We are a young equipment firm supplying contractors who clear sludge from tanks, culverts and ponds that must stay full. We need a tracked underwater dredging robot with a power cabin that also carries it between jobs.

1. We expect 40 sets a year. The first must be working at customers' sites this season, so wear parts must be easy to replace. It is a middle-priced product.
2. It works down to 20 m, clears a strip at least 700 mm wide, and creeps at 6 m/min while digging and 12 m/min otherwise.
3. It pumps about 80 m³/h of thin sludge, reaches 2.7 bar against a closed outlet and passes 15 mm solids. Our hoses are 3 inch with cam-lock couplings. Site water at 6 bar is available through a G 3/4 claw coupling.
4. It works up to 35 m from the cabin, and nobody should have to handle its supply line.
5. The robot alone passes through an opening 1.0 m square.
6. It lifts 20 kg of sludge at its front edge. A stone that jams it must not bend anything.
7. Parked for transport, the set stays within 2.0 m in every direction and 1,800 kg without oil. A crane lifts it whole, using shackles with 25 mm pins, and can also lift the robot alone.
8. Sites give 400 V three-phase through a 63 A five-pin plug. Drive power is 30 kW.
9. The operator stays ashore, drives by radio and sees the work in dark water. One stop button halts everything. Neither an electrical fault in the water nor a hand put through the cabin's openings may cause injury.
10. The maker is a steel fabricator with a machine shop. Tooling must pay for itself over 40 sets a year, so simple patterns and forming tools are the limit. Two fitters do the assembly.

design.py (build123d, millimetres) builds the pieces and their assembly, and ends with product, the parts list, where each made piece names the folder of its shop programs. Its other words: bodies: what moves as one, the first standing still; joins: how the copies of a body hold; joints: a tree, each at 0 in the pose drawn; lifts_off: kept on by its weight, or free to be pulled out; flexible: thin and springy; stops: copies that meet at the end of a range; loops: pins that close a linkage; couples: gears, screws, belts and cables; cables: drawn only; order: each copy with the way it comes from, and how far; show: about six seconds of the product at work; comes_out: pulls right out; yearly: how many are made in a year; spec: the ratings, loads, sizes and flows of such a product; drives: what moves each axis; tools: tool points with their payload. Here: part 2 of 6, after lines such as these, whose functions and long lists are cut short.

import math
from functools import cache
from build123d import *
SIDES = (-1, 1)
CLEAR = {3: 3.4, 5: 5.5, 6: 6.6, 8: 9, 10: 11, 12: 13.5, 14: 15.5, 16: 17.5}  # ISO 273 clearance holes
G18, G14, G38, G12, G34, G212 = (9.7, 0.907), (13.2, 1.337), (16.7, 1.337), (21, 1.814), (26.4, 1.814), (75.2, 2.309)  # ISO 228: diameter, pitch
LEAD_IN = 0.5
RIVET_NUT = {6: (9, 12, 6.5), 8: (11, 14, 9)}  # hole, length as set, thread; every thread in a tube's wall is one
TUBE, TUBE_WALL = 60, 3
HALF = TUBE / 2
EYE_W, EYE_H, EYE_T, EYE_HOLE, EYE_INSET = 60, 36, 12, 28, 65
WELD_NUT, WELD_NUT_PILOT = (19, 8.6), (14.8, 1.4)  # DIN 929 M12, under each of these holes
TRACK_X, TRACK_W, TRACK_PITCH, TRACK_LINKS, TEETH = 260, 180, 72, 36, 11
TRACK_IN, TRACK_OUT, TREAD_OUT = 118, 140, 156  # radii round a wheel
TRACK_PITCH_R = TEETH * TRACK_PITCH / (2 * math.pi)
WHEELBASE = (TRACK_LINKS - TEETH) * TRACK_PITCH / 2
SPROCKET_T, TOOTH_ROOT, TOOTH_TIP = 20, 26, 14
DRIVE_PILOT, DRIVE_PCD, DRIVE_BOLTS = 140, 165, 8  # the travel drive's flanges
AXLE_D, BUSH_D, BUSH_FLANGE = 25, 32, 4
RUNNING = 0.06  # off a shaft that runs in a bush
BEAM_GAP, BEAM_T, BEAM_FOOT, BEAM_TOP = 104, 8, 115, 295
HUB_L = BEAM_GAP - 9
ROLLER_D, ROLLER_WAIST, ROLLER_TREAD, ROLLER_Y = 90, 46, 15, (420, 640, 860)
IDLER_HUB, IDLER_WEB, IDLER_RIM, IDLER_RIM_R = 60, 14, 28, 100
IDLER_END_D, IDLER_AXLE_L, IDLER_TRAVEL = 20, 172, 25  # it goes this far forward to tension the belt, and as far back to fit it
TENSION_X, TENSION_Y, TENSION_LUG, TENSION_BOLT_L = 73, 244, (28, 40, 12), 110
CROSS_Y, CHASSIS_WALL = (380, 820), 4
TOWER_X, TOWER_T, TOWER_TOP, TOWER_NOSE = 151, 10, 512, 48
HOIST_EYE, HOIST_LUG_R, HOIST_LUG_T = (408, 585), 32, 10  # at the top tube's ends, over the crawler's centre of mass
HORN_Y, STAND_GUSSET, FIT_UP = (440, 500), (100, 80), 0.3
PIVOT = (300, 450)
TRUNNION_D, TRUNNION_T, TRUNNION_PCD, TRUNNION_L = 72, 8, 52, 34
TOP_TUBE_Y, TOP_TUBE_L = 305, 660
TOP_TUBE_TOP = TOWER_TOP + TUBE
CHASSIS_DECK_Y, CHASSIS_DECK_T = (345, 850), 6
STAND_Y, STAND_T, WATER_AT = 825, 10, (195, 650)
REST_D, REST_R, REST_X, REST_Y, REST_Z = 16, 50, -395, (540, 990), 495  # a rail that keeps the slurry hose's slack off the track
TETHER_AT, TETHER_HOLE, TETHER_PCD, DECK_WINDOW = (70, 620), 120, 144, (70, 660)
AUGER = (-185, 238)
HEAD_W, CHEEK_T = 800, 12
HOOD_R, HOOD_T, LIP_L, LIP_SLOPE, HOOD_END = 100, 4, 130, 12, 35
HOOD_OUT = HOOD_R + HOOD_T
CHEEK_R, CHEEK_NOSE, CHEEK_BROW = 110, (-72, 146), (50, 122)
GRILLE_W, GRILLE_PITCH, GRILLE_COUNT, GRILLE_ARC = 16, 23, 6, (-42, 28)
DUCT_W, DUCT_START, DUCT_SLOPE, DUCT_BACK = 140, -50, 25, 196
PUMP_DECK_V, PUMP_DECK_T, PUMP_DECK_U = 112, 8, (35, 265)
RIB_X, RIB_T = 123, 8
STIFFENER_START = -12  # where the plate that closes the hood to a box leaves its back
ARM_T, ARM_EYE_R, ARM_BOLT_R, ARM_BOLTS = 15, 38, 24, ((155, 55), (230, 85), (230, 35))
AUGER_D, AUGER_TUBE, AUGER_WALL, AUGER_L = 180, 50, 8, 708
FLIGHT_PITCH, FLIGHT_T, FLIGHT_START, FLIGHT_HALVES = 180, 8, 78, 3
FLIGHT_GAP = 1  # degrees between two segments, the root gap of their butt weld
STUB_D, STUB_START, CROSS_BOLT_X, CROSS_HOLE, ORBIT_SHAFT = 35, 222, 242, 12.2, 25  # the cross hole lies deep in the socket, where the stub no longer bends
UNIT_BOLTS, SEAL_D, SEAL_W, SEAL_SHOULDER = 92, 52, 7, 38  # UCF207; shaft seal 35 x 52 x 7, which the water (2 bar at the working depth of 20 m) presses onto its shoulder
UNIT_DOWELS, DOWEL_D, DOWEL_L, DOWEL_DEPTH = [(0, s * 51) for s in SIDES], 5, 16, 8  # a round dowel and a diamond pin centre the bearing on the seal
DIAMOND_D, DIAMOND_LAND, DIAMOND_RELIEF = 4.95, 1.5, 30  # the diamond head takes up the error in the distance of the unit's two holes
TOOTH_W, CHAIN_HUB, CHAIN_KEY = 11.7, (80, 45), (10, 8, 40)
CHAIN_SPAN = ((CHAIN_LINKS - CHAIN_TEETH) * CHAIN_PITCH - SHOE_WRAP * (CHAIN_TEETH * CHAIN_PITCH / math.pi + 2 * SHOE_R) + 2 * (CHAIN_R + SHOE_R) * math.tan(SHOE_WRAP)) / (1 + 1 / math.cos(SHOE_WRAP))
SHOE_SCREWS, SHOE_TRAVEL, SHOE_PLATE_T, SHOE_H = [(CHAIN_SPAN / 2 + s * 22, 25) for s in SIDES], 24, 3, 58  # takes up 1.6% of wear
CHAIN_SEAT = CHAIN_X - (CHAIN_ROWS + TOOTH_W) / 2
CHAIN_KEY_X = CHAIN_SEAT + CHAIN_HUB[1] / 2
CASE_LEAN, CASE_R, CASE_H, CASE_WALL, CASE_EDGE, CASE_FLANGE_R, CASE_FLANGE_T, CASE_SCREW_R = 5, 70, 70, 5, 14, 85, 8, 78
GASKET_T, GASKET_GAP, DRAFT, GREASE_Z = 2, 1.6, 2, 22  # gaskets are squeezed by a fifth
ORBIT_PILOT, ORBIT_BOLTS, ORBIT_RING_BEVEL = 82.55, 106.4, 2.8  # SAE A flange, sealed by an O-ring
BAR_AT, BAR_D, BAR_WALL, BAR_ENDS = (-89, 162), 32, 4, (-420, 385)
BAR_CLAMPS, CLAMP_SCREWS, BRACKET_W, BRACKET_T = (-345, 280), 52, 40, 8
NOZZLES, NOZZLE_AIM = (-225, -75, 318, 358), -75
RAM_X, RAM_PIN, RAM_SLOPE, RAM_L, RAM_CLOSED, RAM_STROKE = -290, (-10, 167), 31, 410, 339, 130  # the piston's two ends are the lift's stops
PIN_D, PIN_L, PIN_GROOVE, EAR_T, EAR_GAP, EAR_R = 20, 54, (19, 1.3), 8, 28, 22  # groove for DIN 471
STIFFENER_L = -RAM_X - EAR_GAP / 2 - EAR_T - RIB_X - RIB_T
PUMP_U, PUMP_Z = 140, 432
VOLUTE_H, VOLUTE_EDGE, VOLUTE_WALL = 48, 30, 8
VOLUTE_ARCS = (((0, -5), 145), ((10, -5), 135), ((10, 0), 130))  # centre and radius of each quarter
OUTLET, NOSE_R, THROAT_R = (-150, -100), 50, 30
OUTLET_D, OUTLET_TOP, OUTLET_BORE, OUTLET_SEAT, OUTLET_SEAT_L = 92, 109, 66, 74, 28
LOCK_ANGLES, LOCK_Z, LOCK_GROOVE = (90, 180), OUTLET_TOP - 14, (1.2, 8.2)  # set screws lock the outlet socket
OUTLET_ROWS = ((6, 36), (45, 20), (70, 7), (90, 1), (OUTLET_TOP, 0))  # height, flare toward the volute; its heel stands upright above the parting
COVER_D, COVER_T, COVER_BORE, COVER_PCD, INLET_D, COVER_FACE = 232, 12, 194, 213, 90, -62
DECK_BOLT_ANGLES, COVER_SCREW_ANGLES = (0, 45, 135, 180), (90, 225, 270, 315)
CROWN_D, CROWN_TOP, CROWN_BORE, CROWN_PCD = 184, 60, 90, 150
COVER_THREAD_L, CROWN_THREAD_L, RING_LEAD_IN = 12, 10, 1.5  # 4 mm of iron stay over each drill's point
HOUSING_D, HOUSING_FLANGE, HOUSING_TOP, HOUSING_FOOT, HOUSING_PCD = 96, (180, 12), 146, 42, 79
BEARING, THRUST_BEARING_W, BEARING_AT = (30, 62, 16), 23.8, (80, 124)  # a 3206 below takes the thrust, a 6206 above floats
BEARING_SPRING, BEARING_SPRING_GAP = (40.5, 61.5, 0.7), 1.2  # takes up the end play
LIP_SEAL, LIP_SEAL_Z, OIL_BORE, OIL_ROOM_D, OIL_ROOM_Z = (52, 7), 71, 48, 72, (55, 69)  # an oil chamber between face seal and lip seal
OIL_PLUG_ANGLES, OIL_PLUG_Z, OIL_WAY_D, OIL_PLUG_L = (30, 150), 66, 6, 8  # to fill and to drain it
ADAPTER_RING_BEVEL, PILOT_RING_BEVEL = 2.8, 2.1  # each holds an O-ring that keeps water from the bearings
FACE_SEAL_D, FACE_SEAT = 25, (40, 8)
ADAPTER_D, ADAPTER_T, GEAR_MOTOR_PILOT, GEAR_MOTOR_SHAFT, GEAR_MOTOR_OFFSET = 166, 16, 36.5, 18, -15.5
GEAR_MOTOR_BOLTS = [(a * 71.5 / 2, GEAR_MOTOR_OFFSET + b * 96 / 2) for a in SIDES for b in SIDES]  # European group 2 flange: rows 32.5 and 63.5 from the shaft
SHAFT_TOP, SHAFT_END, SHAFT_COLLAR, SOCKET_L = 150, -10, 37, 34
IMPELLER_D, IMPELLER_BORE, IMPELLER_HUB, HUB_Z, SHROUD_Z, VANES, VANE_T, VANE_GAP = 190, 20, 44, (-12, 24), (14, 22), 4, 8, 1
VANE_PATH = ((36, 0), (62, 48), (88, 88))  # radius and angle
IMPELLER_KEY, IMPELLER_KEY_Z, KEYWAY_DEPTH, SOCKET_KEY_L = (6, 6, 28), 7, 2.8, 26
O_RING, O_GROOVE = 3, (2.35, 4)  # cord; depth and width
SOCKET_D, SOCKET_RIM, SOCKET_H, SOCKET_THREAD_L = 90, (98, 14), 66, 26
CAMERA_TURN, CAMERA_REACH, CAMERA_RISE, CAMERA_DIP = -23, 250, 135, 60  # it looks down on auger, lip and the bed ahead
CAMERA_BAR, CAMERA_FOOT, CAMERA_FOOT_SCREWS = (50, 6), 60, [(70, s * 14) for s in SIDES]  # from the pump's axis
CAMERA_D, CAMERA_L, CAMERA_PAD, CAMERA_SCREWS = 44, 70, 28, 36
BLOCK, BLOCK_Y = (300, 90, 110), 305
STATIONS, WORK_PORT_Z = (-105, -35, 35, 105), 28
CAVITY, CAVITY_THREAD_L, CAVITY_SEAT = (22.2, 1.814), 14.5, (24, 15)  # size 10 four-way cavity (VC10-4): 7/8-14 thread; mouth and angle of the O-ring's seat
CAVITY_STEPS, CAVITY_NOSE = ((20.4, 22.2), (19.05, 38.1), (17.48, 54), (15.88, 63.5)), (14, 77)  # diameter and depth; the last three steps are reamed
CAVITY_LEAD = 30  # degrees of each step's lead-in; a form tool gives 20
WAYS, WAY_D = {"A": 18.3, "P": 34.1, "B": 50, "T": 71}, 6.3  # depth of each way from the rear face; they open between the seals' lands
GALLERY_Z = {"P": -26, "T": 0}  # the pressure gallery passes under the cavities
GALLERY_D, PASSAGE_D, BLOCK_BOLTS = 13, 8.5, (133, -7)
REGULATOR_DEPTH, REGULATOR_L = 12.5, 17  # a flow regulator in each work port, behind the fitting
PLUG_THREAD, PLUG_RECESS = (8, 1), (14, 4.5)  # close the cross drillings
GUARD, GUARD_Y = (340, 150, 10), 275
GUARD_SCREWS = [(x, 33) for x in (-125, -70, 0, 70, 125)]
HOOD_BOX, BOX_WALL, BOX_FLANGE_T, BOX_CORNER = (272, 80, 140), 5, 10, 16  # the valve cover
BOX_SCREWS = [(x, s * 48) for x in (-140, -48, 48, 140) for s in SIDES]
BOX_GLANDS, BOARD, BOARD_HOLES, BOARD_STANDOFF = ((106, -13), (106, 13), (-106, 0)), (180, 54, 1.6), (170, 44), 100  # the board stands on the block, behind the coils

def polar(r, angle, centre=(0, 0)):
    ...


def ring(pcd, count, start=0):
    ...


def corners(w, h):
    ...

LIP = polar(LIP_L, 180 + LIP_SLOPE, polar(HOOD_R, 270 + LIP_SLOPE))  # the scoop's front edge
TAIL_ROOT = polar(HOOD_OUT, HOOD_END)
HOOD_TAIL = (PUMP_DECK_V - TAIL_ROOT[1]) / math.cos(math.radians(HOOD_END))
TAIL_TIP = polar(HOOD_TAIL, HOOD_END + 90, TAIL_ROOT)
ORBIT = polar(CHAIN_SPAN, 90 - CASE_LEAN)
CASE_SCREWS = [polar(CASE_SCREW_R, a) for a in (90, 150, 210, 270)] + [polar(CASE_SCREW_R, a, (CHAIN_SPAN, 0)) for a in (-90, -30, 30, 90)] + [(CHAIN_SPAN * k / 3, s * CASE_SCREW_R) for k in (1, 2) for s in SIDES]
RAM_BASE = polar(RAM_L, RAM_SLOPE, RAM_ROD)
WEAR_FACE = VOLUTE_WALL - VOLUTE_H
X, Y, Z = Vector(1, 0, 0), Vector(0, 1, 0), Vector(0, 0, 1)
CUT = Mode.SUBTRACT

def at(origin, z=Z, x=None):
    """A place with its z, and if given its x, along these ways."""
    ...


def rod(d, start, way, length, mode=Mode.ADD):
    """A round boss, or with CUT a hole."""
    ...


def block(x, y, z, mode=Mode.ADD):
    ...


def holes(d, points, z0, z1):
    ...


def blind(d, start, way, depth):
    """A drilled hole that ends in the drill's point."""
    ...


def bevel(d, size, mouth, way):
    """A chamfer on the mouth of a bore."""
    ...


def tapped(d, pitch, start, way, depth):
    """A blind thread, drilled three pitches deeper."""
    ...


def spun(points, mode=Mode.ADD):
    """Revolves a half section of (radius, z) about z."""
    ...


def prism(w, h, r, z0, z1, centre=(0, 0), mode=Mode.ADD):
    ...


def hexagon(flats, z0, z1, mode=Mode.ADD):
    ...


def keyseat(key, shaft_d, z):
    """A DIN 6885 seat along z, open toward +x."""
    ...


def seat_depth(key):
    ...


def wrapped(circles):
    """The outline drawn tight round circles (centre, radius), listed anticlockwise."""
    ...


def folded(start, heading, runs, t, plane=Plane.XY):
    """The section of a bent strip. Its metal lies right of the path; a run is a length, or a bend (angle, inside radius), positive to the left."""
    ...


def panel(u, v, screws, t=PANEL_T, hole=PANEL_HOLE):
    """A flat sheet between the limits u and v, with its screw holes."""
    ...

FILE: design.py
def make_tower():
    front, rear, nose, stand = CROSS_Y[0] - HALF, CROSS_Y[1] + HALF, PIVOT[0] - TOWER_NOSE, STAND_Y - STAND_T
    gusset = [(stand, TOWER_TOP), (stand, TOWER_TOP + STAND_GUSSET[1]), (stand - TOWER_T, TOWER_TOP + STAND_GUSSET[1]), (stand - STAND_GUSSET[0], TOWER_TOP)]
    horn = [(HORN_Y[1], TOWER_TOP), (HORN_Y[0], TOP_TUBE_TOP), (nose, TOP_TUBE_TOP)]
    with BuildPart() as tower:
        with BuildSketch() as outline:
            Polygon((front, BEAM_TOP), (rear, BEAM_TOP), (rear, TOWER_TOP), *gusset, *horn, (nose, PIVOT[1] - TOWER_NOSE + 10), align=None)
            fillet(outline.vertices().group_by(Axis.X)[0], 15)
        extrude(amount=TOWER_T)
        prism(330, 110, 40, 0, TOWER_T, (sum(CROSS_Y) / 2, (BEAM_TOP + TOWER_TOP) / 2), CUT)
        block((TOP_TUBE_Y - HALF - FIT_UP, TOP_TUBE_Y + HALF + FIT_UP), (TOWER_TOP, TOP_TUBE_TOP), (0, TOWER_T), CUT)  # it grips the top tube on three sides
        holes(AXLE_D, [PIVOT], 0, TOWER_T)
        holes(8, [(PIVOT[0] + y, PIVOT[1] + z) for y, z in ring(TRUNNION_PCD, 3)], 0, TOWER_T)
    return tower.part


def make_chassis_deck():
    with BuildPart() as deck:
        add(panel((-TOWER_X, TOWER_X), CHASSIS_DECK_Y, (), CHASSIS_DECK_T))
        prism(100, 70, 25, 0, CHASSIS_DECK_T, DECK_WINDOW, CUT)  # the drain hoses pass here
    return deck.part


def make_hoist_lug():
    """Caps an end of the top tube."""
    tube = [((TOP_TUBE_Y + a * (HALF - 8), TOWER_TOP + HALF + b * (HALF - 8)), 14) for a, b in ((-1, 1), (-1, -1), (1, -1))]
    with BuildPart() as lug:
        extrude(wrapped([*tube, (HOIST_EYE, HOIST_LUG_R)]), HOIST_LUG_T, dir=Z)
        holes(EYE_HOLE, [HOIST_EYE], 0, HOIST_LUG_T)
    return lug.part


def make_hose_stand():
    """Anchors the tether and the flushing water's hose."""
    with BuildPart() as stand:
        extrude(wrapped([*[((s * (TOWER_X + 5), TOWER_TOP + 5), 5) for s in SIDES], (WATER_AT, 35), (TETHER_AT, 92), ((10 - TOWER_X, TOWER_TOP + STAND_GUSSET[1]), 20)]), STAND_T, dir=Z)
        for d, centre in ((TETHER_HOLE, TETHER_AT), (G34[0], WATER_AT)):
            holes(d, [centre], 0, STAND_T)
        holes(8, [(TETHER_AT[0] + x, TETHER_AT[1] + z) for x, z in ring(TETHER_PCD, 4, 45)], 0, STAND_T)
    return stand.part


REST_PATH = [(-TOWER_X - TOWER_T, REST_Y[0]), (REST_X, REST_Y[0]), (REST_X, REST_Y[1]), (-TOWER_X - TOWER_T / 2, REST_Y[1]), (-TOWER_X - TOWER_T / 2, CROSS_Y[1] + HALF)]


def make_hose_rest():
    with BuildPart() as rest:
        with BuildLine() as path:
            FilletPolyline(*REST_PATH, radius=REST_R)
        with BuildSketch(Plane(REST_PATH[0], z_dir=X)):
            Circle(REST_D / 2)
        sweep(path=path.line)
    return rest.part


def make_chassis_ear():
    front = TOP_TUBE_Y - HALF
    with BuildPart() as ear:
        extrude(wrapped([((front - 5, TOWER_TOP + 8), 8), ((front + 40, TOP_TUBE_TOP + 6), 8), (RAM_BASE, EAR_R)]), EAR_T, dir=Z)
        block((front, front + 2 * TUBE), (TOWER_TOP - 10, TOP_TUBE_TOP), (0, EAR_T), CUT)  # it hooks over the top tube
        holes(PIN_D + 0.2, [RAM_BASE], 0, EAR_T)
    return ear.part


def make_track_sprocket():
    root = TRACK_IN - 0.2
    with BuildPart() as sprocket:
        with BuildSketch():
            Circle(root)
            with PolarLocations(0, TEETH):
                Polygon((root - 3, -TOOTH_ROOT / 2), (TRACK_OUT - 2, -TOOTH_TIP / 2), (TRACK_OUT - 2, TOOTH_TIP / 2), (root - 3, TOOTH_ROOT / 2), align=None)
            Circle(DRIVE_PILOT / 2, mode=CUT)
        extrude(amount=SPROCKET_T)
        holes(CLEAR[10], ring(DRIVE_PCD, DRIVE_BOLTS, 22.5), 0, SPROCKET_T)
    return sprocket.part


def mirrored(half):
    """A half section that is the same on both sides of z = 0."""
    return half + [(r, -z) for r, z in reversed(half)]


def make_trunnion():
    r, c = (AXLE_D - RUNNING) / 2, LEAD_IN
    with BuildPart() as pin:
        spun([(0, -TRUNNION_L), (r - 1, -TRUNNION_L), (r, 1 - TRUNNION_L), (r, 0), (TRUNNION_D / 2, 0), (TRUNNION_D / 2, TRUNNION_T - c), (TRUNNION_D / 2 - c, TRUNNION_T), (0, TRUNNION_T)])
        holes(CLEAR[8], ring(TRUNNION_PCD, 3), 0, TRUNNION_T)
    return pin.part


def make_ram_pin():
    r, end, groove = (PIN_D - 0.02) / 2, PIN_L / 2, EAR_GAP / 2 + EAR_T + 0.1
    with BuildPart() as pin:
        spun(mirrored([(0, end), (r - LEAD_IN, end), (r, end - LEAD_IN), (r, groove + PIN_GROOVE[1]), (PIN_GROOVE[0] / 2, groove + PIN_GROOVE[1]), (PIN_GROOVE[0] / 2, groove), (r, groove)]))
    return pin.part


# Head: side plates are drawn in u and v

def cheek_outline():
    foot = polar(CHEEK_R, 270 + LIP_SLOPE)
    with BuildSketch() as outline:
        with BuildLine():
            CenterArc((0, 0), CHEEK_R, 270 + LIP_SLOPE, 90 - LIP_SLOPE + HOOD_END)
            Polyline(polar(CHEEK_R, HOOD_END), CHEEK_BROW, (CHEEK_NOSE[0] + 20, CHEEK_NOSE[1]), CHEEK_NOSE, polar(LIP_L + 3, 180 + LIP_SLOPE, foot), foot)
        make_face()
        fillet(outline.vertices().sort_by(Axis.X)[0], 4)
    return outline.sketch


def on_case(point):
    """A point of the chain case, in u and v."""
    return polar(point[1], 180 - CASE_LEAN, polar(point[0], 90 - CASE_LEAN))


def make_idle_cheek():
    with BuildPart() as cheek:
        extrude(cheek_outline(), CHEEK_T, dir=Z)
        holes(STUB_D + 6, [(0, 0)], 0, CHEEK_T)
        holes(12, corners(UNIT_BOLTS, UNIT_BOLTS), 0, CHEEK_T)
    return cheek.part


def make_drive_cheek():
    with BuildPart() as cheek:
        extrude(cheek_outline(), CHEEK_T, dir=Z)
        extrude(wrapped([((0, 0), CASE_FLANGE_R), (ORBIT, CASE_FLANGE_R)]), CHEEK_T, dir=Z)
        holes(SEAL_SHOULDER, [(0, 0)], 0, CHEEK_T)
        holes(SEAL_D, [(0, 0)], 0, SEAL_W)  # from the wet side; the bearing unit shuts the seal in and keeps grit from it
        holes(ORBIT_PILOT, [ORBIT], 0, CHEEK_T)
        holes(12, corners(UNIT_BOLTS, UNIT_BOLTS), 0, CHEEK_T)
        for p in UNIT_DOWELS:
            blind(DOWEL_D - 0.15, (*p, 0), Z, DOWEL_DEPTH + 0.5)
            holes(DOWEL_D, [p], 0, DOWEL_DEPTH)
        holes(8, [on_case(p) for p in SHOE_SCREWS], 0, CHEEK_T)
        bevel(SEAL_D, LEAD_IN * 2, (0, 0, 0), Z)
        bevel(ORBIT_PILOT, ORBIT_RING_BEVEL, (*ORBIT, 0), Z)
        holes(10, [(ORBIT[0] + s * ORBIT_BOLTS / 2, ORBIT[1]) for s in SIDES], 0, CHEEK_T)
        holes(6, [on_case(p) for p in CASE_SCREWS], 0, CHEEK_T)
    return cheek.part


HOOD_PATH = (LIP, LIP_SLOPE, [LIP_L, (90 - LIP_SLOPE + HOOD_END, HOOD_R), HOOD_TAIL])


def make_hood():
    """Scoop, trough and suction grille in one rolled plate."""
    with BuildPart() as hood:
        extrude(folded(*HOOD_PATH, HOOD_T), HEAD_W / 2, both=True)
        with BuildSketch(Plane.XZ.rotated((0, 0, GRILLE_ARC[0]))):
            with Locations((HOOD_R + HOOD_T / 2, 0)), GridLocations(1, GRILLE_PITCH, 1, GRILLE_COUNT):
                Rectangle(3 * HOOD_T, GRILLE_W)
        revolve(axis=Axis.Z, revolution_arc=GRILLE_ARC[1] - GRILLE_ARC[0], mode=CUT)
    return hood.part


def behind_hood(start, points):
    """An outline that follows the hood's back from the angle start up to its edge, and returns through the points."""
    with BuildSketch() as outline:
        with BuildLine():
            CenterArc((0, 0), HOOD_OUT, start, HOOD_END - start)
            Polyline(TAIL_ROOT, *points, polar(HOOD_OUT, start))
        make_face()
    return outline.sketch


UNDER_DECK = [polar(HOOD_TAIL - 6, HOOD_END + 90, TAIL_ROOT), (TAIL_TIP[0] + 10, PUMP_DECK_V)]
DUCT_FOOT = polar(HOOD_OUT, DUCT_START)
DUCT_RUN = (DUCT_BACK - DUCT_FOOT[0]) / math.cos(math.radians(DUCT_SLOPE))
DUCT_KNEE = polar(DUCT_RUN, DUCT_SLOPE, DUCT_FOOT)


def make_duct_side():
    back = DUCT_BACK + 2 * HOOD_T
    with BuildPart() as side:
        extrude(behind_hood(DUCT_START - 8, [TAIL_TIP, (back, PUMP_DECK_V), (back, DUCT_KNEE[1] - 10), polar(HOOD_OUT + 10, DUCT_START - 8)]), HOOD_T, dir=Z)
    return side.part


def duct_path():
    r = 2 * HOOD_T
    corner = r * math.tan(math.radians(90 - DUCT_SLOPE) / 2)
    return DUCT_FOOT, DUCT_SLOPE, [DUCT_RUN - corner, (90 - DUCT_SLOPE, r), PUMP_DECK_V - DUCT_KNEE[1] - corner]


def make_duct_back():
    with BuildPart() as back:
        extrude(folded(*duct_path(), HOOD_T), DUCT_W / 2, both=True)
    return back.part


def make_head_rib():
    with BuildPart() as rib:
        extrude(behind_hood(-30, [*UNDER_DECK, (PUMP_DECK_U[1] - 5, PUMP_DECK_V), (PUMP_DECK_U[1] - 5, 10), polar(HOOD_OUT + 15, -30)]), RIB_T, dir=Z)
        holes(CLEAR[12], ARM_BOLTS, 0, RIB_T)
    return rib.part


def make_pump_deck():
    with BuildPart() as deck:
        add(panel((-RIB_X - RIB_T, RIB_X + RIB_T), (PUMP_DECK_U[0] - PUMP_U, PUMP_DECK_U[1] - PUMP_U), [polar(COVER_PCD / 2, a) for a in DECK_BOLT_ANGLES], PUMP_DECK_T, CLEAR[8]))
        holes(INLET_D + 6, [(0, 0)], 0, PUMP_DECK_T)
    return deck.part


def stiffener_path():
    """From a tangent on the hood's back up, and forward to the hood's edge."""
    start, heading, r, under = polar(HOOD_OUT, STIFFENER_START), STIFFENER_START + 90, 2 * HOOD_T, PUMP_DECK_V - HOOD_T
    rise, corner = (under - start[1]) / math.sin(math.radians(heading)), r * math.tan(math.radians(180 - heading) / 2)
    top = polar(rise, heading, start)[0] - TAIL_TIP[0] - HOOD_T * math.tan(math.radians(HOOD_END))
    return start, heading, [rise - corner, (180 - heading, r), top - corner]


def stiffener(length):
    with BuildPart() as plate:
        extrude(folded(*stiffener_path(), HOOD_T), length / 2, both=True)
    return plate.part


def make_hood_stiffener():
    """Takes the cylinder's twist from the ears to the rib."""
    return stiffener(STIFFENER_L)


def make_ear_tie():
    return stiffener(EAR_GAP)


def make_head_ear():
    with BuildPart() as ear:
        extrude(behind_hood(STIFFENER_START - 3, [TAIL_TIP, polar(EAR_R, 245, RAM_PIN), polar(EAR_R, 60, RAM_PIN), (HOOD_OUT + 36, PUMP_DECK_V + 5), polar(HOOD_OUT + 9, STIFFENER_START - 3)]), EAR_T, dir=Z)
        rod(2 * EAR_R + 1, (*RAM_PIN, 0), Z, EAR_T)
        holes(PIN_D + 0.2, [RAM_PIN], 0, EAR_T)
    return ear.part


def bracket_path():
    start, heading, r, top = polar(20, HOOD_END + 90, TAIL_ROOT), HOOD_END + 90, 2 * BRACKET_T, BAR_AT[1] - BAR_D / 2
    slope = (top - BRACKET_T - start[1]) / math.sin(math.radians(heading))
    corner = r * math.tan(math.radians(180 - heading) / 2)
    flat = polar(slope, heading, start)[0] - BAR_AT[0] + CLAMP_SCREWS / 2 + 10
    return start, heading, [slope - corner, (180 - heading, r), flat - corner]


def make_bar_bracket():
    with BuildPart() as bracket:
        extrude(folded(*bracket_path(), BRACKET_T), BRACKET_W / 2, both=True)
        for s in SIDES:
            rod(6, (BAR_AT[0] + s * CLAMP_SCREWS / 2, BAR_AT[1] - BAR_D / 2, 0), -Y, BRACKET_T, CUT)
    return bracket.part


def make_flushing_bar():
    with BuildPart() as bar:
        rod(BAR_D, (0, 0, BAR_ENDS[0]), Z, BAR_ENDS[1] - BAR_ENDS[0])
        holes(BAR_D - 2 * BAR_WALL, [(0, 0)], *BAR_ENDS)
        for end, s in zip(BAR_ENDS, (1, -1)):
            rod(G34[0], (0, 0, end), s * Z, 16, CUT)
        for x in NOZZLES:
            rod(G18[0], (0, 0, x), X, BAR_D, CUT)
    return bar.part


def make_lift_arm():
    pivot = (PIVOT[0] - AUGER[0], PIVOT[1] - AUGER[1])
    with BuildPart() as arm:
        extrude(wrapped([(ARM_BOLTS[0], ARM_BOLT_R), (ARM_BOLTS[2], ARM_BOLT_R), (pivot, ARM_EYE_R)]), ARM_T, dir=Z)
        holes(CLEAR[12], ARM_BOLTS, 0, ARM_T)
        holes(BUSH_D, [pivot], 0, ARM_T)
    return arm.part


def make_auger_tube():
    bore, seat = AUGER_TUBE / 2 - AUGER_WALL, STUB_D / 2
    with BuildPart() as tube:
        end = [(bore, STUB_START - 2), (seat, STUB_START - 2), (seat, AUGER_L / 2 - 1), (seat + 1, AUGER_L / 2), (AUGER_TUBE / 2, AUGER_L / 2)]
        spun(end + [(r, -z) for r, z in reversed(end)])
        for s in SIDES:
            rod(CROSS_HOLE, (-AUGER_TUBE / 2, 0, s * CROSS_BOLT_X), X, AUGER_TUBE, CUT)
    return tube.part


def flight_faces(r):
    """Half the flight's thickness along the axis at the radius r."""
    return FLIGHT_T / 2 * math.hypot(1, FLIGHT_PITCH / (2 * math.pi * r))


def screwed(section, hand, start=0, turn=180):
    """Sweeps a section of (radius, z) along the auger's helix."""
    with BuildPart() as swept:
        with BuildLine() as path:
            Helix(FLIGHT_PITCH, FLIGHT_PITCH * turn / 360, AUGER_D / 3, lefthand=hand < 0)
        with BuildSketch(Plane.XZ):
            with BuildLine():
                for run in section:
                    Spline(*run) if len(run) > 2 else Line(*run)
            make_face()
        sweep(path=path.line, is_frenet=True)
    return swept.part.moved(Pos(0, 0, FLIGHT_PITCH * start / 360) * Rot(0, 0, hand * start))


def flight(hand):
    """Half a turn of sectional flight, pressed from a flat ring segment."""
    inner, outer = AUGER_TUBE / 2 + 0.1, AUGER_D / 2
    top = [(r, flight_faces(r)) for r in (inner + (outer - inner) * k / 4 for k in range(5))]
    under = [(r, -z) for r, z in top]
    with BuildPart() as segment:
        add(screwed([top, under, (top[0], under[0]), (top[-1], under[-1])], hand, FLIGHT_GAP / 2, 180 - FLIGHT_GAP))
    return segment.part


def make_right_hand_flight():
    return flight(1)


def make_left_hand_flight():
    return flight(-1)


def stub_shaft(end):
    r = (STUB_D - 0.04) / 2
    with BuildPart() as stub:
        spun([(0, STUB_START), (r - 1, STUB_START), (r, STUB_START + 1), (r, end - 1), (r - 1, end), (0, end)])
        rod(CROSS_HOLE, (-STUB_D / 2, 0, CROSS_BOLT_X), X, STUB_D, CUT)
    return stub.part


def make_end_stub():
    return stub_shaft(HEAD_W / 2 + 6)


def make_drive_stub():
    with BuildPart() as stub:
        add(stub_shaft(CHAIN_SEAT + CHAIN_HUB[1] + 2))
        keyseat(CHAIN_KEY, STUB_D, CHAIN_KEY_X)
    return stub.part


def drafted(outline, height, edge=0):
    """A cast body on an outline: drawn in toward its top, and rounded there."""
    with BuildPart() as body:
        extrude(outline, height, dir=Z)
        draft(body.faces().filter_by(lambda f: abs(f.normal_at().Z) < 0.1), Plane.XY, DRAFT)
        if edge:
            fillet(body.edges().group_by(Axis.Z)[-1], edge)
    return body.part


def case_outline(r):
    return wrapped([((0, 0), r), ((CHAIN_SPAN, 0), r)])


def chain_case_room():
    return drafted(case_outline(CASE_R - CASE_WALL), CASE_H - CASE_WALL, CASE_EDGE - CASE_WALL)


def chain_case_outside():
    with BuildPart() as case:
        add(drafted(case_outline(CASE_FLANGE_R), CASE_FLANGE_T))
        add(drafted(case_outline(CASE_R), CASE_H, CASE_EDGE))
        fillet([e for e in case.edges() if abs(e.center().Z - CASE_FLANGE_T) < 0.01 and abs(e.center().Y) < CASE_R and -CASE_R < e.center().X < CHAIN_SPAN + CASE_R], 3)
    return case.part


def make_chain_case():
    with BuildPart() as case:
        add(chain_case_outside())
        add(chain_case_room(), mode=CUT)
        holes(CLEAR[6], CASE_SCREWS, 0, CASE_FLANGE_T)
        rod(6, (CHAIN_SPAN + CASE_R + 1, 0, GREASE_Z), -X, 2 * CASE_WALL, CUT)  # grease nipple
    return case.part


def make_case_gasket():
    with BuildPart() as gasket:
        extrude(case_outline(CASE_FLANGE_R), GASKET_T, dir=Z)
        extrude(case_outline(CASE_R - CASE_WALL), GASKET_T, dir=Z, mode=CUT)
        holes(CLEAR[6], CASE_SCREWS, 0, GASKET_T)
    return gasket.part


# Slurry pump

def volute_outline(inset):
    """Three quarters of a spiral, the cutwater, and the nose under the outlet."""
    (first, r1), _, (last, r3) = VOLUTE_ARCS
    throat = (OUTLET[0], OUTLET[1] + NOSE_R + THROAT_R)
    with BuildSketch() as outline:
        with BuildLine():
            Line(polar(NOSE_R - inset, 270, OUTLET), polar(r1 - inset, 270, first))
            for k, (centre, r) in enumerate(VOLUTE_ARCS):
                CenterArc(centre, r - inset, 90 * k - 90, 90)
            Line(polar(r3 - inset, 180, last), polar(THROAT_R + inset, 0, throat))
            CenterArc(throat, THROAT_R + inset, 0, -90)
            CenterArc(OUTLET, NOSE_R - inset, 90, 180)
        make_face()
    return outline.sketch


def volute_body(inset):
    with BuildPart() as body:
        add(drafted(volute_outline(inset), VOLUTE_H - inset, VOLUTE_EDGE - inset))
        mirror(about=Plane.XY)
    return body.part


def outlet_neck(d, rows):
    with BuildPart() as neck:
        for z, flare in rows:
            r = d / 2 + (OUTLET_TOP - z) * 0.025
            with BuildSketch(Plane.XY.offset(z)):
                with BuildLine():
                    CenterArc(OUTLET, r, 90, 180)
                    EllipticalCenterArc(OUTLET, r + 2 * flare + 0.01, r, start_angle=-90, arc_size=180)
                make_face()
        loft()
    return neck.part


@cache
def volute_outside():
    with BuildPart() as casing:
        add(volute_body(0))
        add(outlet_neck(OUTLET_D, OUTLET_ROWS))
        spun([(0, 0), (CROWN_D / 2 + 2, 0), (CROWN_D / 2, CROWN_TOP), (0, CROWN_TOP)])
        spun([(0, 0), (COVER_D / 2 + 1.5, 0), (COVER_D / 2, COVER_FACE), (0, COVER_FACE)])
    return casing.part


@cache
def volute_room():
    with BuildPart() as room:
        add(volute_body(VOLUTE_WALL))
        add(outlet_neck(OUTLET_BORE, OUTLET_ROWS))
    return room.part


def make_volute():
    with BuildPart() as casing:
        add(volute_outside())
        add(volute_room(), mode=CUT)
        holes(COVER_BORE, [(0, 0)], COVER_FACE, WEAR_FACE + 4)
        holes(CROWN_BORE, [(0, 0)], 0, CROWN_TOP)
        holes(OUTLET_SEAT, [OUTLET], OUTLET_TOP - OUTLET_SEAT_L - 2, OUTLET_TOP)  # pressed socket for a pipe thread
        bevel(COVER_BORE, RING_LEAD_IN, (0, 0, COVER_FACE), Z)
        bevel(CROWN_BORE, RING_LEAD_IN, (0, 0, CROWN_TOP), -Z)
        for a in LOCK_ANGLES:
            rod(8, (*OUTLET, LOCK_Z), polar(1, a), OUTLET_D / 2 + 2, CUT)
        for a in DECK_BOLT_ANGLES + COVER_SCREW_ANGLES:
            tapped(8, 1.25, (*polar(COVER_PCD / 2, a), COVER_FACE), Z, COVER_THREAD_L)
        for p in ring(CROWN_PCD, 6):
            tapped(8, 1.25, (*p, CROWN_TOP), -Z, CROWN_THREAD_L)
    return casing.part


def grooved(r, z, groove=O_GROOVE):
    """A groove about z, on a spigot's way up."""
    depth, w = groove
    return [(r, z - w / 2), (r - depth, z - w / 2), (r - depth, z + w / 2), (r, z + w / 2)]


COVER_RING_Z, HOUSING_RING_Z = COVER_FACE + 9, HOUSING_FOOT + 9


def make_suction_cover():
    foot, r = COVER_FACE - COVER_T, (COVER_BORE - 0.2) / 2
    with BuildPart() as cover:
        spun([(INLET_D / 2, foot), (COVER_D / 2, foot), (COVER_D / 2, COVER_FACE), (r, COVER_FACE), *grooved(r, COVER_RING_Z), (r, WEAR_FACE - 1), (r - 1, WEAR_FACE), (INLET_D / 2 + 4, WEAR_FACE), (INLET_D / 2, WEAR_FACE - 4)])
        holes(CLEAR[8], [polar(COVER_PCD / 2, a) for a in DECK_BOLT_ANGLES + COVER_SCREW_ANGLES], foot, COVER_FACE)
        holes(15, [polar(COVER_PCD / 2, a) for a in COVER_SCREW_ANGLES], foot, foot + COVER_T / 2)
    return cover.part


def oil_ways():
    return [(Vector(*polar(HOUSING_FLANGE[0] / 2, a), OIL_PLUG_Z), -Vector(polar(1, a))) for a in OIL_PLUG_ANGLES]

def make_bearing_housing():
    r, seat, flange, c = (CROWN_BORE - 0.1) / 2, BEARING[1] / 2, CROWN_TOP + HOUSING_FLANGE[1], LEAD_IN
    outside = [(r - 1, HOUSING_FOOT), (r, HOUSING_FOOT + 1), *grooved(r, HOUSING_RING_Z), (r, CROWN_TOP), (HOUSING_FLANGE[0] / 2, CROWN_TOP), (HOUSING_FLANGE[0] / 2, flange - 1), (HOUSING_FLANGE[0] / 2 - 1, flange), (HOUSING_D / 2 + 4, flange), (HOUSING_D / 2, flange + 4), (HOUSING_D / 2, HOUSING_TOP)]
    lip, oil, seal = LIP_SEAL[0] / 2, OIL_BORE / 2, HOUSING_FOOT + FACE_SEAT[1]
    inside = [(seat + ADAPTER_RING_BEVEL, HOUSING_TOP), (seat, HOUSING_TOP - ADAPTER_RING_BEVEL), (seat, BEARING_AT[0]), (lip + c, BEARING_AT[0]), (lip, BEARING_AT[0] - c), (lip, LIP_SEAL_Z), (oil, LIP_SEAL_Z),
              (oil, OIL_ROOM_Z[1]), (OIL_ROOM_D / 2, OIL_ROOM_Z[1]), (OIL_ROOM_D / 2, OIL_ROOM_Z[0]), (oil, OIL_ROOM_Z[0]), (oil, seal + 4), (16, seal + 4), (16, seal),
              (FACE_SEAT[0] / 2, seal), (FACE_SEAT[0] / 2, HOUSING_FOOT + c), (FACE_SEAT[0] / 2 + c, HOUSING_FOOT)]
    with BuildPart() as housing:
        spun(outside + inside)
        holes(CLEAR[8], ring(CROWN_PCD, 6), CROWN_TOP, flange)
        for p in ring(HOUSING_PCD, 4):
            tapped(6, 1, (*p, HOUSING_TOP), -Z, 14)
        for mouth, way in oil_ways():
            rod(OIL_WAY_D, mouth, way, (HOUSING_FLANGE[0] - OIL_ROOM_D) / 2 + 1, CUT)
            tapped(*PLUG_THREAD, mouth, way, OIL_PLUG_L + 2)
    return housing.part


def make_motor_adapter():
    r, foot, c = (BEARING[1] - 0.1) / 2, BEARING_AT[1] + BEARING[2] + BEARING_SPRING_GAP - HOUSING_TOP, LEAD_IN
    with BuildPart() as adapter:  # its spigot presses the spring onto the upper bearing's outer ring
        spun([(GEAR_MOTOR_PILOT / 2, foot), (r - c, foot), (r, foot + c), (r, 0), (ADAPTER_D / 2 - 1, 0), (ADAPTER_D / 2, 1), (ADAPTER_D / 2, ADAPTER_T - 1), (ADAPTER_D / 2 - 1, ADAPTER_T), (GEAR_MOTOR_PILOT / 2 + PILOT_RING_BEVEL, ADAPTER_T), (GEAR_MOTOR_PILOT / 2, ADAPTER_T - PILOT_RING_BEVEL)])
        holes(CLEAR[6], ring(HOUSING_PCD, 4), 0, ADAPTER_T)
        holes(11, ring(HOUSING_PCD, 4), ADAPTER_T - 7, ADAPTER_T)
        holes(8, GEAR_MOTOR_BOLTS + [polar(y, CAMERA_TURN + 90, polar(x, CAMERA_TURN)) for x, y in CAMERA_FOOT_SCREWS], 0, ADAPTER_T)
    return adapter.part


def camera_bracket_path():
    t = CAMERA_BAR[1]
    return (CAMERA_FOOT, t), 0, [CAMERA_REACH - CAMERA_FOOT - 3 * t, (90, 2 * t), CAMERA_RISE + CAMERA_PAD - 3 * t]


def make_camera_bracket():
    w, t = CAMERA_BAR
    with BuildPart() as bracket:
        extrude(folded(*camera_bracket_path(), t, Plane.XZ), w / 2, both=True)
        holes(CLEAR[8], CAMERA_FOOT_SCREWS, 0, t)
        for s in SIDES:
            rod(CLEAR[6], (CAMERA_REACH, *polar(s * CAMERA_SCREWS / 2, CAMERA_DIP, (0, CAMERA_RISE))), -X, t, CUT)
    return bracket.part


def make_pump_shaft():
    nose, seal, seat, collar, c = (IMPELLER_BORE - 0.02) / 2, FACE_SEAL_D / 2, (BEARING[0] + 0.012) / 2, SHAFT_COLLAR / 2, LEAD_IN
    low, high = BEARING_AT[0] + THRUST_BEARING_W, BEARING_AT[1]
    with BuildPart() as shaft:
        spun([(0, SHAFT_END), (nose - c, SHAFT_END), (nose, SHAFT_END + c), (nose, HUB_Z[1]), (seal - c, HUB_Z[1]), (seal, HUB_Z[1] + c), (seal, BEARING_AT[0] - 1), (seat - c, BEARING_AT[0] - 1), (seat, BEARING_AT[0] - 1 + c),
              (seat, low), (collar, low), (collar, high), (seat, high), (seat, SHAFT_TOP - c), (seat - c, SHAFT_TOP), (0, SHAFT_TOP)])
        tapped(8, 1.25, (0, 0, SHAFT_END), Z, 18)
        keyseat(IMPELLER_KEY, IMPELLER_BORE, IMPELLER_KEY_Z)
        blind(GEAR_MOTOR_SHAFT, (0, 0, SHAFT_TOP), -Z, SOCKET_L)
        block((0, GEAR_MOTOR_SHAFT / 2 + KEYWAY_DEPTH), (-3, 3), (SHAFT_TOP - SOCKET_KEY_L, SHAFT_TOP), CUT)  # the motor's key
    return shaft.part


def impeller_casting(stock=0):
    with BuildPart() as impeller:
        rod(IMPELLER_D, (0, 0, SHROUD_Z[0]), Z, SHROUD_Z[1] - SHROUD_Z[0])
        rod(IMPELLER_HUB, (0, 0, HUB_Z[0]), Z, HUB_Z[1] - HUB_Z[0] + stock)
        with BuildSketch(Plane.XY.offset(SHROUD_Z[0])):  # swept back from a clockwise turn
            with PolarLocations(0, VANES):
                SlotArc(Edge.make_three_point_arc(*(polar(*p) for p in VANE_PATH)), VANE_T)
        extrude(amount=SHROUD_Z[0] - WEAR_FACE - VANE_GAP, dir=-Z)
        fillet([e for e in impeller.edges().filter_by_position(Axis.Z, SHROUD_Z[0] - 0.1, SHROUD_Z[0] + 0.1) if (e @ 0 - Z * SHROUD_Z[0]).length < IMPELLER_D / 2 - 0.1], 1.5)
    return impeller.part


def make_impeller():
    with BuildPart() as impeller:
        add(impeller_casting())
        holes(IMPELLER_BORE, [(0, 0)], *HUB_Z)
        block((0, IMPELLER_BORE / 2 + KEYWAY_DEPTH), (-IMPELLER_KEY[0] / 2, IMPELLER_KEY[0] / 2), HUB_Z, CUT)
    return impeller.part


def make_outlet_socket():
    r, bore, rim, c = (OUTLET_SEAT + 0.09) / 2, OUTLET_BORE / 2, SOCKET_RIM[0] / 2, 1
    with BuildPart() as socket:  # G 2 1/2
        spun([(bore, -OUTLET_SEAT_L), (r - c, -OUTLET_SEAT_L), (r, c - OUTLET_SEAT_L), *grooved(r, LOCK_Z - OUTLET_TOP, LOCK_GROOVE), (r, 0), (rim, 0), (rim, SOCKET_RIM[1] - 4), (SOCKET_D / 2, SOCKET_RIM[1]), (SOCKET_D / 2, SOCKET_H - 2), (SOCKET_D / 2 - 2, SOCKET_H),
              (G212[0] / 2, SOCKET_H), (G212[0] / 2, SOCKET_H - SOCKET_THREAD_L), (G212[0] / 2 - 1.25, SOCKET_H - SOCKET_THREAD_L), (G212[0] / 2 - 1.25, SOCKET_H - SOCKET_THREAD_L - 8), (bore, SOCKET_H - SOCKET_THREAD_L - 8)])
    return socket.part


# Valve block

def manifold_holes():
    """Each drilling: start, way, drill, depth, and thread, pitch and thread depth if it is tapped."""
    w, d, h = (v / 2 for v in BLOCK)
    port, work_port, plug = (*G38, 13), (*G38, REGULATOR_DEPTH + REGULATOR_L + 2.5), (*PLUG_THREAD, PLUG_RECESS[1] + 10)
    out = []
    for s in SIDES:
        for way, z in GALLERY_Z.items():
            out += [((s * w, d - WAYS[way], z), -s * X, 15.3, 17, port), ((s * w, d - WAYS[way], z), -s * X, GALLERY_D, w + 1, None)]
        out += [((s * BLOCK_BOLTS[0], BLOCK_BOLTS[1], e * h), -e * Z, CLEAR[8], h + 1, None) for e in SIDES]
    for x in STATIONS:
        out += [((x, d, 0), -Y, *CAVITY_STEPS[0], (*CAVITY, CAVITY_THREAD_L)), ((x, d, 0), -Y, *CAVITY_NOSE, None)]
        for s, way in ((1, "A"), (-1, "B")):
            out += [((x, -d, s * WORK_PORT_Z), Y, 15.3, work_port[2] + 3, work_port), ((x, -d, s * WORK_PORT_Z), Y, PASSAGE_D, 2 * d - WAYS[way] + 2, None)]
        for s, way in ((1, "A"), (-1, "P"), (-1, "B")):
            out += [((x, d - WAYS[way], s * h), -s * Z, 7, plug[2] + 3, plug), ((x, d - WAYS[way], s * h), -s * Z, WAY_D, h - 3, None)]
    out += [((x, d, z), -Y, 2.5, 9.5, (3, 0.5, 8)) for x, z in corners(*BOARD_HOLES)]
    out += [((x, d, z), -Y, 5, 16, (6, 1, 13)) for x, z in BOX_SCREWS]
    return out + [((x, y, h), -Z, 5, 15, (6, 1, 12)) for x, y in GUARD_SCREWS]


def plug_seats():
    return [(Vector(start), way) for start, way, _, _, thread in manifold_holes() if thread and thread[:2] == PLUG_THREAD]


def cavity_section():
    """Radius and depth: the O-ring's seat, and the three lands, each behind its lead-in."""
    mouth, angle = CAVITY_SEAT
    seat = (mouth - CAVITY[0]) / 2 / math.tan(math.radians(angle))
    points = [(0, 0), (mouth / 2, 0), (CAVITY[0] / 2, seat), (CAVITY_STEPS[0][0] / 2, seat)]
    for (wide, depth), (narrow, _) in zip(CAVITY_STEPS, CAVITY_STEPS[1:]):
        points += [(wide / 2, depth), (narrow / 2, depth + (wide - narrow) / 2 / math.tan(math.radians(CAVITY_LEAD)))]
    last, depth = CAVITY_STEPS[-1]
    return points + [(last / 2, depth), (0, depth + 0.3 * last)]


def make_manifold():
    with BuildPart() as cavity:
        spun(cavity_section())
    with BuildPart() as manifold:
        Box(*BLOCK)
        with Locations(*[at((x, BLOCK[1] / 2, 0), -Y) * Rot(0, 0, 45) for x in STATIONS]):
            add(cavity.part, mode=CUT)
        for start, way, d, depth, thread in manifold_holes():
            blind(d, start, way, depth)
            if thread:
                rod(thread[0], start, way, thread[2], CUT)
        for start, way in plug_seats():
            rod(PLUG_RECESS[0], start, way, PLUG_RECESS[1], CUT)
    return manifold.part


def make_block_guard():
    with BuildPart() as guard:
        prism(*GUARD[:2], 6, 0, GUARD[2], (0, GUARD_Y - BLOCK_Y))
        holes(CLEAR[6], GUARD_SCREWS, 0, GUARD[2])
        holes(CLEAR[8], [(s * BLOCK_BOLTS[0], BLOCK_BOLTS[1]) for s in SIDES], 0, GUARD[2])
    return guard.part


def box_outline(w, h, r):
    with BuildSketch() as outline:
        RectangleRounded(w, h, r)
    return outline.sketch


BOX_FLOOR = HOOD_BOX[2] - 2 * BOX_WALL


def valve_cover_mouth():
    return box_outline(HOOD_BOX[0] - 2 * BOX_WALL, HOOD_BOX[1] - 2 * BOX_WALL, BOX_CORNER)


def valve_cover_room():
    return drafted(valve_cover_mouth(), BOX_FLOOR, 4)


def valve_cover_outside():
    w, h, deep = HOOD_BOX
    with BuildPart() as cover:
        add(drafted(box_outline(BLOCK[0], BLOCK[2], 7), BOX_FLANGE_T))
        add(drafted(box_outline(w, h, BOX_CORNER + BOX_WALL), deep, 8))
        fillet([e for e in cover.edges() if abs(e.center().Z - BOX_FLANGE_T) < 0.01 and abs(e.center().Y) < h / 2 and abs(e.center().X) < w / 2], 2.5)
    return cover.part


def make_valve_cover():
    with BuildPart() as cover:
        add(valve_cover_outside())
        add(valve_cover_room(), mode=CUT)
        holes(CLEAR[6], BOX_SCREWS, 0, BOX_FLANGE_T)
        holes(16, BOX_GLANDS, BOX_FLOOR, HOOD_BOX[2])
    return cover.part


def make_cover_gasket():
    with BuildPart() as gasket:
        prism(BLOCK[0], BLOCK[2], 7, 0, GASKET_T)
        extrude(valve_cover_mouth(), GASKET_T, dir=Z, mode=CUT)
        holes(CLEAR[6], BOX_SCREWS, 0, GASKET_T)
    return gasket.part


def make_driver_board():
    with BuildPart() as board:
        prism(*BOARD[:2], 2, 0, BOARD[2])
        holes(3.2, corners(*BOARD_HOLES), 0, BOARD[2])
    return board.part


# Standard parts

@cache
def make_cap_screw(d, length):
    head, key = {3: (5.5, 2.5), 5: (8.5, 4), 6: (10, 5), 8: (13, 6), 10: (16, 8)}[d]
    with BuildPart() as screw:
        spun([(0, -length), (0.4 * d, -length), (d / 2, 0.1 * d - length), (d / 2, 0), (head / 2, 0), (head / 2, 0.9 * d), (head / 2 - 0.1 * d, d), (0, d)])
        hexagon(key, 0.45 * d, d, CUT)
    return screw.part


@cache
def make_button_screw(d, length):
    with BuildPart() as screw:
        spun([(0, -length), (0.4 * d, -length), (d / 2, 0.1 * d - length), (d / 2, 0), (0.875 * d, 0), (0.875 * d, 0.1 * d), (0.72 * d, 0.34 * d), (0.42 * d, 0.55 * d), (0, 0.55 * d)])
        hexagon(round(0.62 * d), 0.2 * d, d, CUT)
    return screw.part


HEXAGONS = {8: (13, 5.3, 6.8), 10: (16, 6.4, 8.4), 12: (18, 7.5, 10.8), 14: (21, 8.8, 12.8), 16: (24, 10, 14.8)}  # flats, head, nut


@cache
def make_hex_bolt(d, length):
    with BuildPart() as bolt:
        spun([(0, -length), (d / 2 - 0.6, -length), (d / 2, 0.6 - length), (d / 2, 0), (0, 0)])
        hexagon(HEXAGONS[d][0], 0, HEXAGONS[d][1])
    return bolt.part


@cache
def make_nut(d, locking=False):
    flats, _, high = HEXAGONS[d]
    with BuildPart() as nut:
        hexagon(flats, 0, high)
        if locking:
            rod(0.9 * flats, (0, 0, high), Z, 0.3 * d)
        holes(d, [(0, 0)], 0, 2 * d)
    return nut.part


def make_rivet_nut(d):
    outside, length, thread = RIVET_NUT[d]
    with BuildPart() as nut:  # as set, without the collar that folds out behind the wall
        spun([(0.6 * d, 0), (outside / 2 + LEAD_IN, 0), (outside / 2, -LEAD_IN), (outside / 2, -length), (d / 2, -length), (d / 2, thread - length), (0.6 * d, thread - length)])
    return nut.part


def make_weld_nut():
    with BuildPart() as nut:
        hexagon(WELD_NUT[0], 0, WELD_NUT[1])
        rod(WELD_NUT_PILOT[0] - 0.1, (0, 0, 0), -Z, WELD_NUT_PILOT[1])
        holes(12, [(0, 0)], -WELD_NUT_PILOT[1], WELD_NUT[1])
    return nut.part


def earth_stud(start, way):
    """An M6 stud with its cable lug between two nuts."""
    rod(6, start, way, 20)
    rod(12, start, way, 13)


def make_earth_stud():
    with BuildPart() as stud:
        earth_stud((0, 0, 0), Z)
    return stud.part


@cache
def make_set_screw(d, length):
    with BuildPart() as screw:
        spun([(0, -length), (0.35 * d, -length), (d / 2, 0.15 * d - length), (d / 2, 0), (0, 0)])
        hexagon(d / 2, -0.4 * d, 0, CUT)
    return screw.part


@cache
def make_ring(bore, outside, high):
    with BuildPart() as plain:
        spun([(bore / 2, 0), (outside / 2, 0), (outside / 2, high), (bore / 2, high)])
    return plain.part


def make_o_ring(bore, cord=O_RING):
    with BuildPart() as seal:
        Torus((bore + cord) / 2, cord / 2)
    return seal.part


def make_inner_ring(w):
    with BuildPart() as inner:
        add(make_ring(BEARING[0], 44, w))
        spun([(22, 4), (25, 4), (25, w - 4), (22, w - 4)])
    return inner.part


def make_outer_ring(w):
    with BuildPart() as outer:
        add(make_ring(44.1, BEARING[1], w))
        holes(50.1, [(0, 0)], 3.95, w - 3.95)
    return outer.part


def make_bearing_spring():
    (bore, outside, t), high = BEARING_SPRING, BEARING_SPRING_GAP + 0.2
    with BuildPart() as spring:
        spun([(outside / 2, 0), (outside / 2, t), (bore / 2, high), (bore / 2, high - t)])
    return spring.part


def make_dowel():
    r, c = (DOWEL_D + 0.012) / 2, LEAD_IN
    with BuildPart() as dowel:
        spun([(0, 0), (r - c, 0), (r, c), (r, DOWEL_L - c), (r - c, DOWEL_L), (0, DOWEL_L)])
    return dowel.part


def make_diamond_pin():
    """A round shank, and a head that is relieved on four sides; its two lands face along x."""
    r, crest, c, slope = (DOWEL_D + 0.012) / 2, DIAMOND_D / 2, LEAD_IN, math.tan(math.radians(DIAMOND_RELIEF))
    waist = DIAMOND_LAND / 2 + slope * math.sqrt(crest**2 - (DIAMOND_LAND / 2) ** 2)
    with BuildPart() as pin:
        spun([(0, 0), (r - c, 0), (r, c), (r, DOWEL_DEPTH), (crest, DOWEL_DEPTH), (crest, DOWEL_L - c), (crest - c, DOWEL_L), (0, DOWEL_L)])
        with BuildSketch(Plane.XY.offset(DOWEL_DEPTH)) as relief:
            Circle(DOWEL_D)
            Polygon((waist / slope, 0), (0, waist), (-waist / slope, 0), (0, -waist), align=None, mode=CUT)
        extrude(relief.sketch, DOWEL_L - DOWEL_DEPTH, mode=CUT)
    return pin.part


def make_standoff():
    with BuildPart() as standoff:
        hexagon(5.5, 0, BOARD_STANDOFF)
        rod(3, (0, 0, 0), -Z, 6)
        rod(3, (0, 0, BOARD_STANDOFF), -Z, 10, CUT)
    return standoff.part


def make_circlip():
    with BuildPart() as clip:
        add(make_ring(PIN_GROOVE[0], 23.5, 1.2))
        block((9.5, 13.5), (-5.8, 5.8), (0, 1.2))
        block((0, 15), (-1.8, 1.8), (0, 1.2), CUT)
        holes(2, [(11.3, 3.8), (11.3, -3.8)], 0, 1.2)
    return clip.part


def key_on(key, shaft_d, z):
    with BuildSketch(Plane.YZ.offset(shaft_d / 2 - seat_depth(key))) as outline:
        with Locations((0, z)):
            SlotOverall(key[2], key[0], rotation=90)
    extrude(outline.sketch, key[1])


def make_key(key):
    with BuildPart() as bar:
        with BuildSketch():
            SlotOverall(key[2], key[0])
        extrude(amount=key[1])
        chamfer(bar.faces().sort_by(Axis.Z)[0].edges() + bar.faces().sort_by(Axis.Z)[-1].edges(), 0.3)
    return bar.part


def make_flanged_bush():
    r, end = (BUSH_D + 0.05) / 2, BUSH_FLANGE - 20  # s6
    with BuildPart() as bush:
        spun([(AXLE_D / 2, end), (r - LEAD_IN, end), (r, end + LEAD_IN), (r, 0), (19, 0), (19, BUSH_FLANGE), (AXLE_D / 2, BUSH_FLANGE)])
    return bush.part


def make_screw_plug(thread, length):
    with BuildPart() as plug:
        spun([(0, -length), (thread[0] / 2, -length), (thread[0] / 2, 0), (thread[0] / 2 + 2.7, 0), (thread[0] / 2 + 2.7, 4), (0, 4)])
        hexagon(round(thread[0] / 2), -4, 4, CUT)
    return plug.part


def make_grease_nipple():
    with BuildPart() as nipple:
        hexagon(8, 0, 4)
        spun([(0, -5), (3, -5), (3, 0), (2.2, 4), (2.2, 7), (3.2, 9), (2, 12), (0, 12)])
    return nipple.part


def elbow_end(thread, turn):
    """Where the hose leaves a fitting, and which way."""
    d, t = thread[0], math.radians(turn)
    way = Vector(math.sin(t), 0, math.cos(t))
    return Vector(d * (1 - math.cos(t)), 0, 16 + d * math.sin(t)) + way * (4 + 1.4 * d), way


@cache
def make_hose_elbow(thread, turn):
    """A swept steel hose end with its nut and crimped ferrule."""
    d, (end, way) = thread[0], elbow_end(thread, turn)
    with BuildPart() as elbow:
        rod(d, (0, 0, -11), Z, 11)
        hexagon(round(1.25 * d), 0, 14)
        rod(0.8 * d, (0, 0, 14), Z, 2)
        with BuildSketch(Plane.XY.offset(16)):
            Circle(0.4 * d)
        revolve(axis=Axis((d, 0, 16), Y), revolution_arc=turn)
        rod(0.8 * d, end, -way, 4 + 1.4 * d)
        rod(1.3 * d, end, -way, 1.4 * d)
    return elbow.part


def nipple(d, start, way, length=28):
    """A unit's hose nipple."""
    with Locations(at(start, way)):
        Cylinder(d / 2, length, align=(Align.CENTER, Align.CENTER, Align.MIN))
        Cylinder(0.7 * d, length / 3, align=(Align.CENTER, Align.CENTER, Align.MIN))


def shaft_room(d, z0, z1, collar):
    """A unit's bore for its shaft, with the thrust collar's chamber."""
    holes(d + 0.1, [(0, 0)], z0 - 0.5, z1)
    holes(d + 10.2, [(0, 0)], collar - 0.1, collar + 8.1)


def unit_shaft(d, z0, z1, collar):
    rod(d, (0, 0, z0), Z, z1 - z0)
    rod(d + 10, (0, 0, collar), Z, 8)


# Bought units of the crawler

def track_stations():
    """A place at each pitch of the belt, x outward, from the sprocket's rear round over the top."""
    quarter, out = TEETH * TRACK_PITCH / 4, []
    for k in range(2 * TRACK_LINKS):
        s = (k * TRACK_PITCH / 2 + quarter) % (TRACK_LINKS * TRACK_PITCH)
        half, s = divmod(s, TRACK_LINKS * TRACK_PITCH / 2)
        local = Rot(0, 0, math.degrees(s / TRACK_PITCH_R) - 90) if s <= 2 * quarter else Pos(2 * quarter - s, 0) * Rot(0, 0, 90)
        out.append(Rot(0, 0, 180 * half) * Pos(WHEELBASE / 2, 0) * local)
    return out[::2], out[1::2]


def make_rubber_track():
    pockets, bars = track_stations()
    with BuildPart() as link:
        for s in SIDES:
            with BuildSketch(Plane.XY.offset(s * 23 - 7)):  # guide lug
                Polygon((TRACK_IN - 20, -8), (TRACK_IN + 3, -14), (TRACK_IN + 3, 14), (TRACK_IN - 20, 8), align=None)
            extrude(amount=14)
        with BuildSketch(Plane.XY.offset(1 - TRACK_W / 2)):  # tread bar
            Polygon((TRACK_OUT - 3, -17), (TREAD_OUT, -11), (TREAD_OUT, 11), (TRACK_OUT - 3, 17), align=None)
        extrude(amount=TRACK_W - 2)
    with BuildPart() as belt:
        with BuildSketch():
            SlotCenterToCenter(WHEELBASE, 2 * TRACK_OUT)
            SlotCenterToCenter(WHEELBASE, 2 * TRACK_IN, mode=CUT)
        extrude(amount=TRACK_W / 2, both=True)
        with Locations(*bars):
            add(link.part)
        with Locations(*[p * Pos(TRACK_PITCH_R, 0, 0) for p in pockets]):
            Box(40, 34, SPROCKET_T + 6, mode=CUT)
    return belt.part


def wheel_room():
    """A track wheel's bore, with the room for its shaft's collar and for a face seal at each end."""
    shaft_room(AXLE_D, -HUB_L / 2, HUB_L / 2, -4)
    for s in SIDES:
        holes(40.6, [(0, 0)], s * (HUB_L / 2 - 8), s * HUB_L / 2)


def wheel_shaft(end):
    unit_shaft(AXLE_D, -end, end, -4)
    for s in SIDES:  # seal carriers
        rod(40, (0, 0, s * end), -s * Z, end - HUB_L / 2 + 7.5)


def make_roller():
    end = HUB_L / 2
    with BuildPart() as roller:  # its two treads straddle the belt's guide lugs
        spun(mirrored([(0, end), (ROLLER_D / 2 - 1, end), (ROLLER_D / 2, end - 1), (ROLLER_D / 2, end - ROLLER_TREAD), (ROLLER_WAIST / 2, end - ROLLER_TREAD)]))
        wheel_room()
    return roller.part


def make_roller_axle():
    with BuildPart() as axle:
        wheel_shaft(BEAM_GAP / 2)
        for s in SIDES:
            tapped(12, 1.75, (0, 0, s * BEAM_GAP / 2), -s * Z, 21)
    return axle.part


def make_idler():
    hub, web, rim = IDLER_HUB / 2, IDLER_WEB / 2, IDLER_RIM / 2
    with BuildPart() as idler:
        spun(mirrored([(0, HUB_L / 2), (hub, HUB_L / 2), (hub + 1.5, web + 5), (hub + 7, web), (IDLER_RIM_R - 6, web), (IDLER_RIM_R, rim), (TRACK_IN, rim)]))
        wheel_room()
    return idler.part


def make_idler_axle():
    with BuildPart() as axle:
        wheel_shaft(BEAM_GAP / 2 - 0.2)
        rod(IDLER_END_D, (0, 0, -IDLER_AXLE_L / 2), Z, IDLER_AXLE_L)
        for s in SIDES:
            rod(10, (-IDLER_END_D / 2, 0, s * TENSION_X), X, IDLER_END_D, CUT)
    return axle.part


DRIVE_PORTS = [((34, y, z), X) for y, z in ((-18, -97), (18, -97), (0, -74))]
SPROCKET_SEAT = (BEAM_GAP - SPROCKET_T) / 2


def make_travel_drive_case():
    with BuildPart() as case:
        spun([(0, -112), (30, -112), (36, -106), (36, -60), (65, -45), (65, -BEAM_T), (69.95, -BEAM_T), (69.95, 0), (95, 0), (95, 14), (50, 14), (50, 70), (56, 70), (56, 90), (0, 90)])
        block((0, 34), (-38, 38), (-110, -58))  # counterbalance valve
        for p, way in DRIVE_PORTS:
            nipple(16, p, way)
        holes(10, ring(DRIVE_PCD, DRIVE_BOLTS, 22.5), 0, 14)
    return case.part


def make_travel_drive_hub():
    with BuildPart() as hub:
        spun([(50.05, 14.5), (72, 14.5), (72, SPROCKET_SEAT - 14), (95, SPROCKET_SEAT - 14), (95, SPROCKET_SEAT), (69.97, SPROCKET_SEAT), (69.97, 106), (64, 112), (0, 112), (0, 90.1), (56.1, 90.1), (56.1, 69.9), (50.05, 69.9)])
        holes(10, ring(DRIVE_PCD, DRIVE_BOLTS, 22.5), SPROCKET_SEAT - 14, SPROCKET_SEAT)
    return hub.part


def ram_eye(x, way):
    block((x, x + way * 26), (-12.5, 12.5), (-16, 16))
    rod(40, (x, -12.5, 0), Y, 25)
    rod(PIN_D + 0.2, (x, -12.5, 0), Y, 25, CUT)


RAM_PORTS, RAM_PORT_Z, PISTON_L = (58, 98), 58, 32
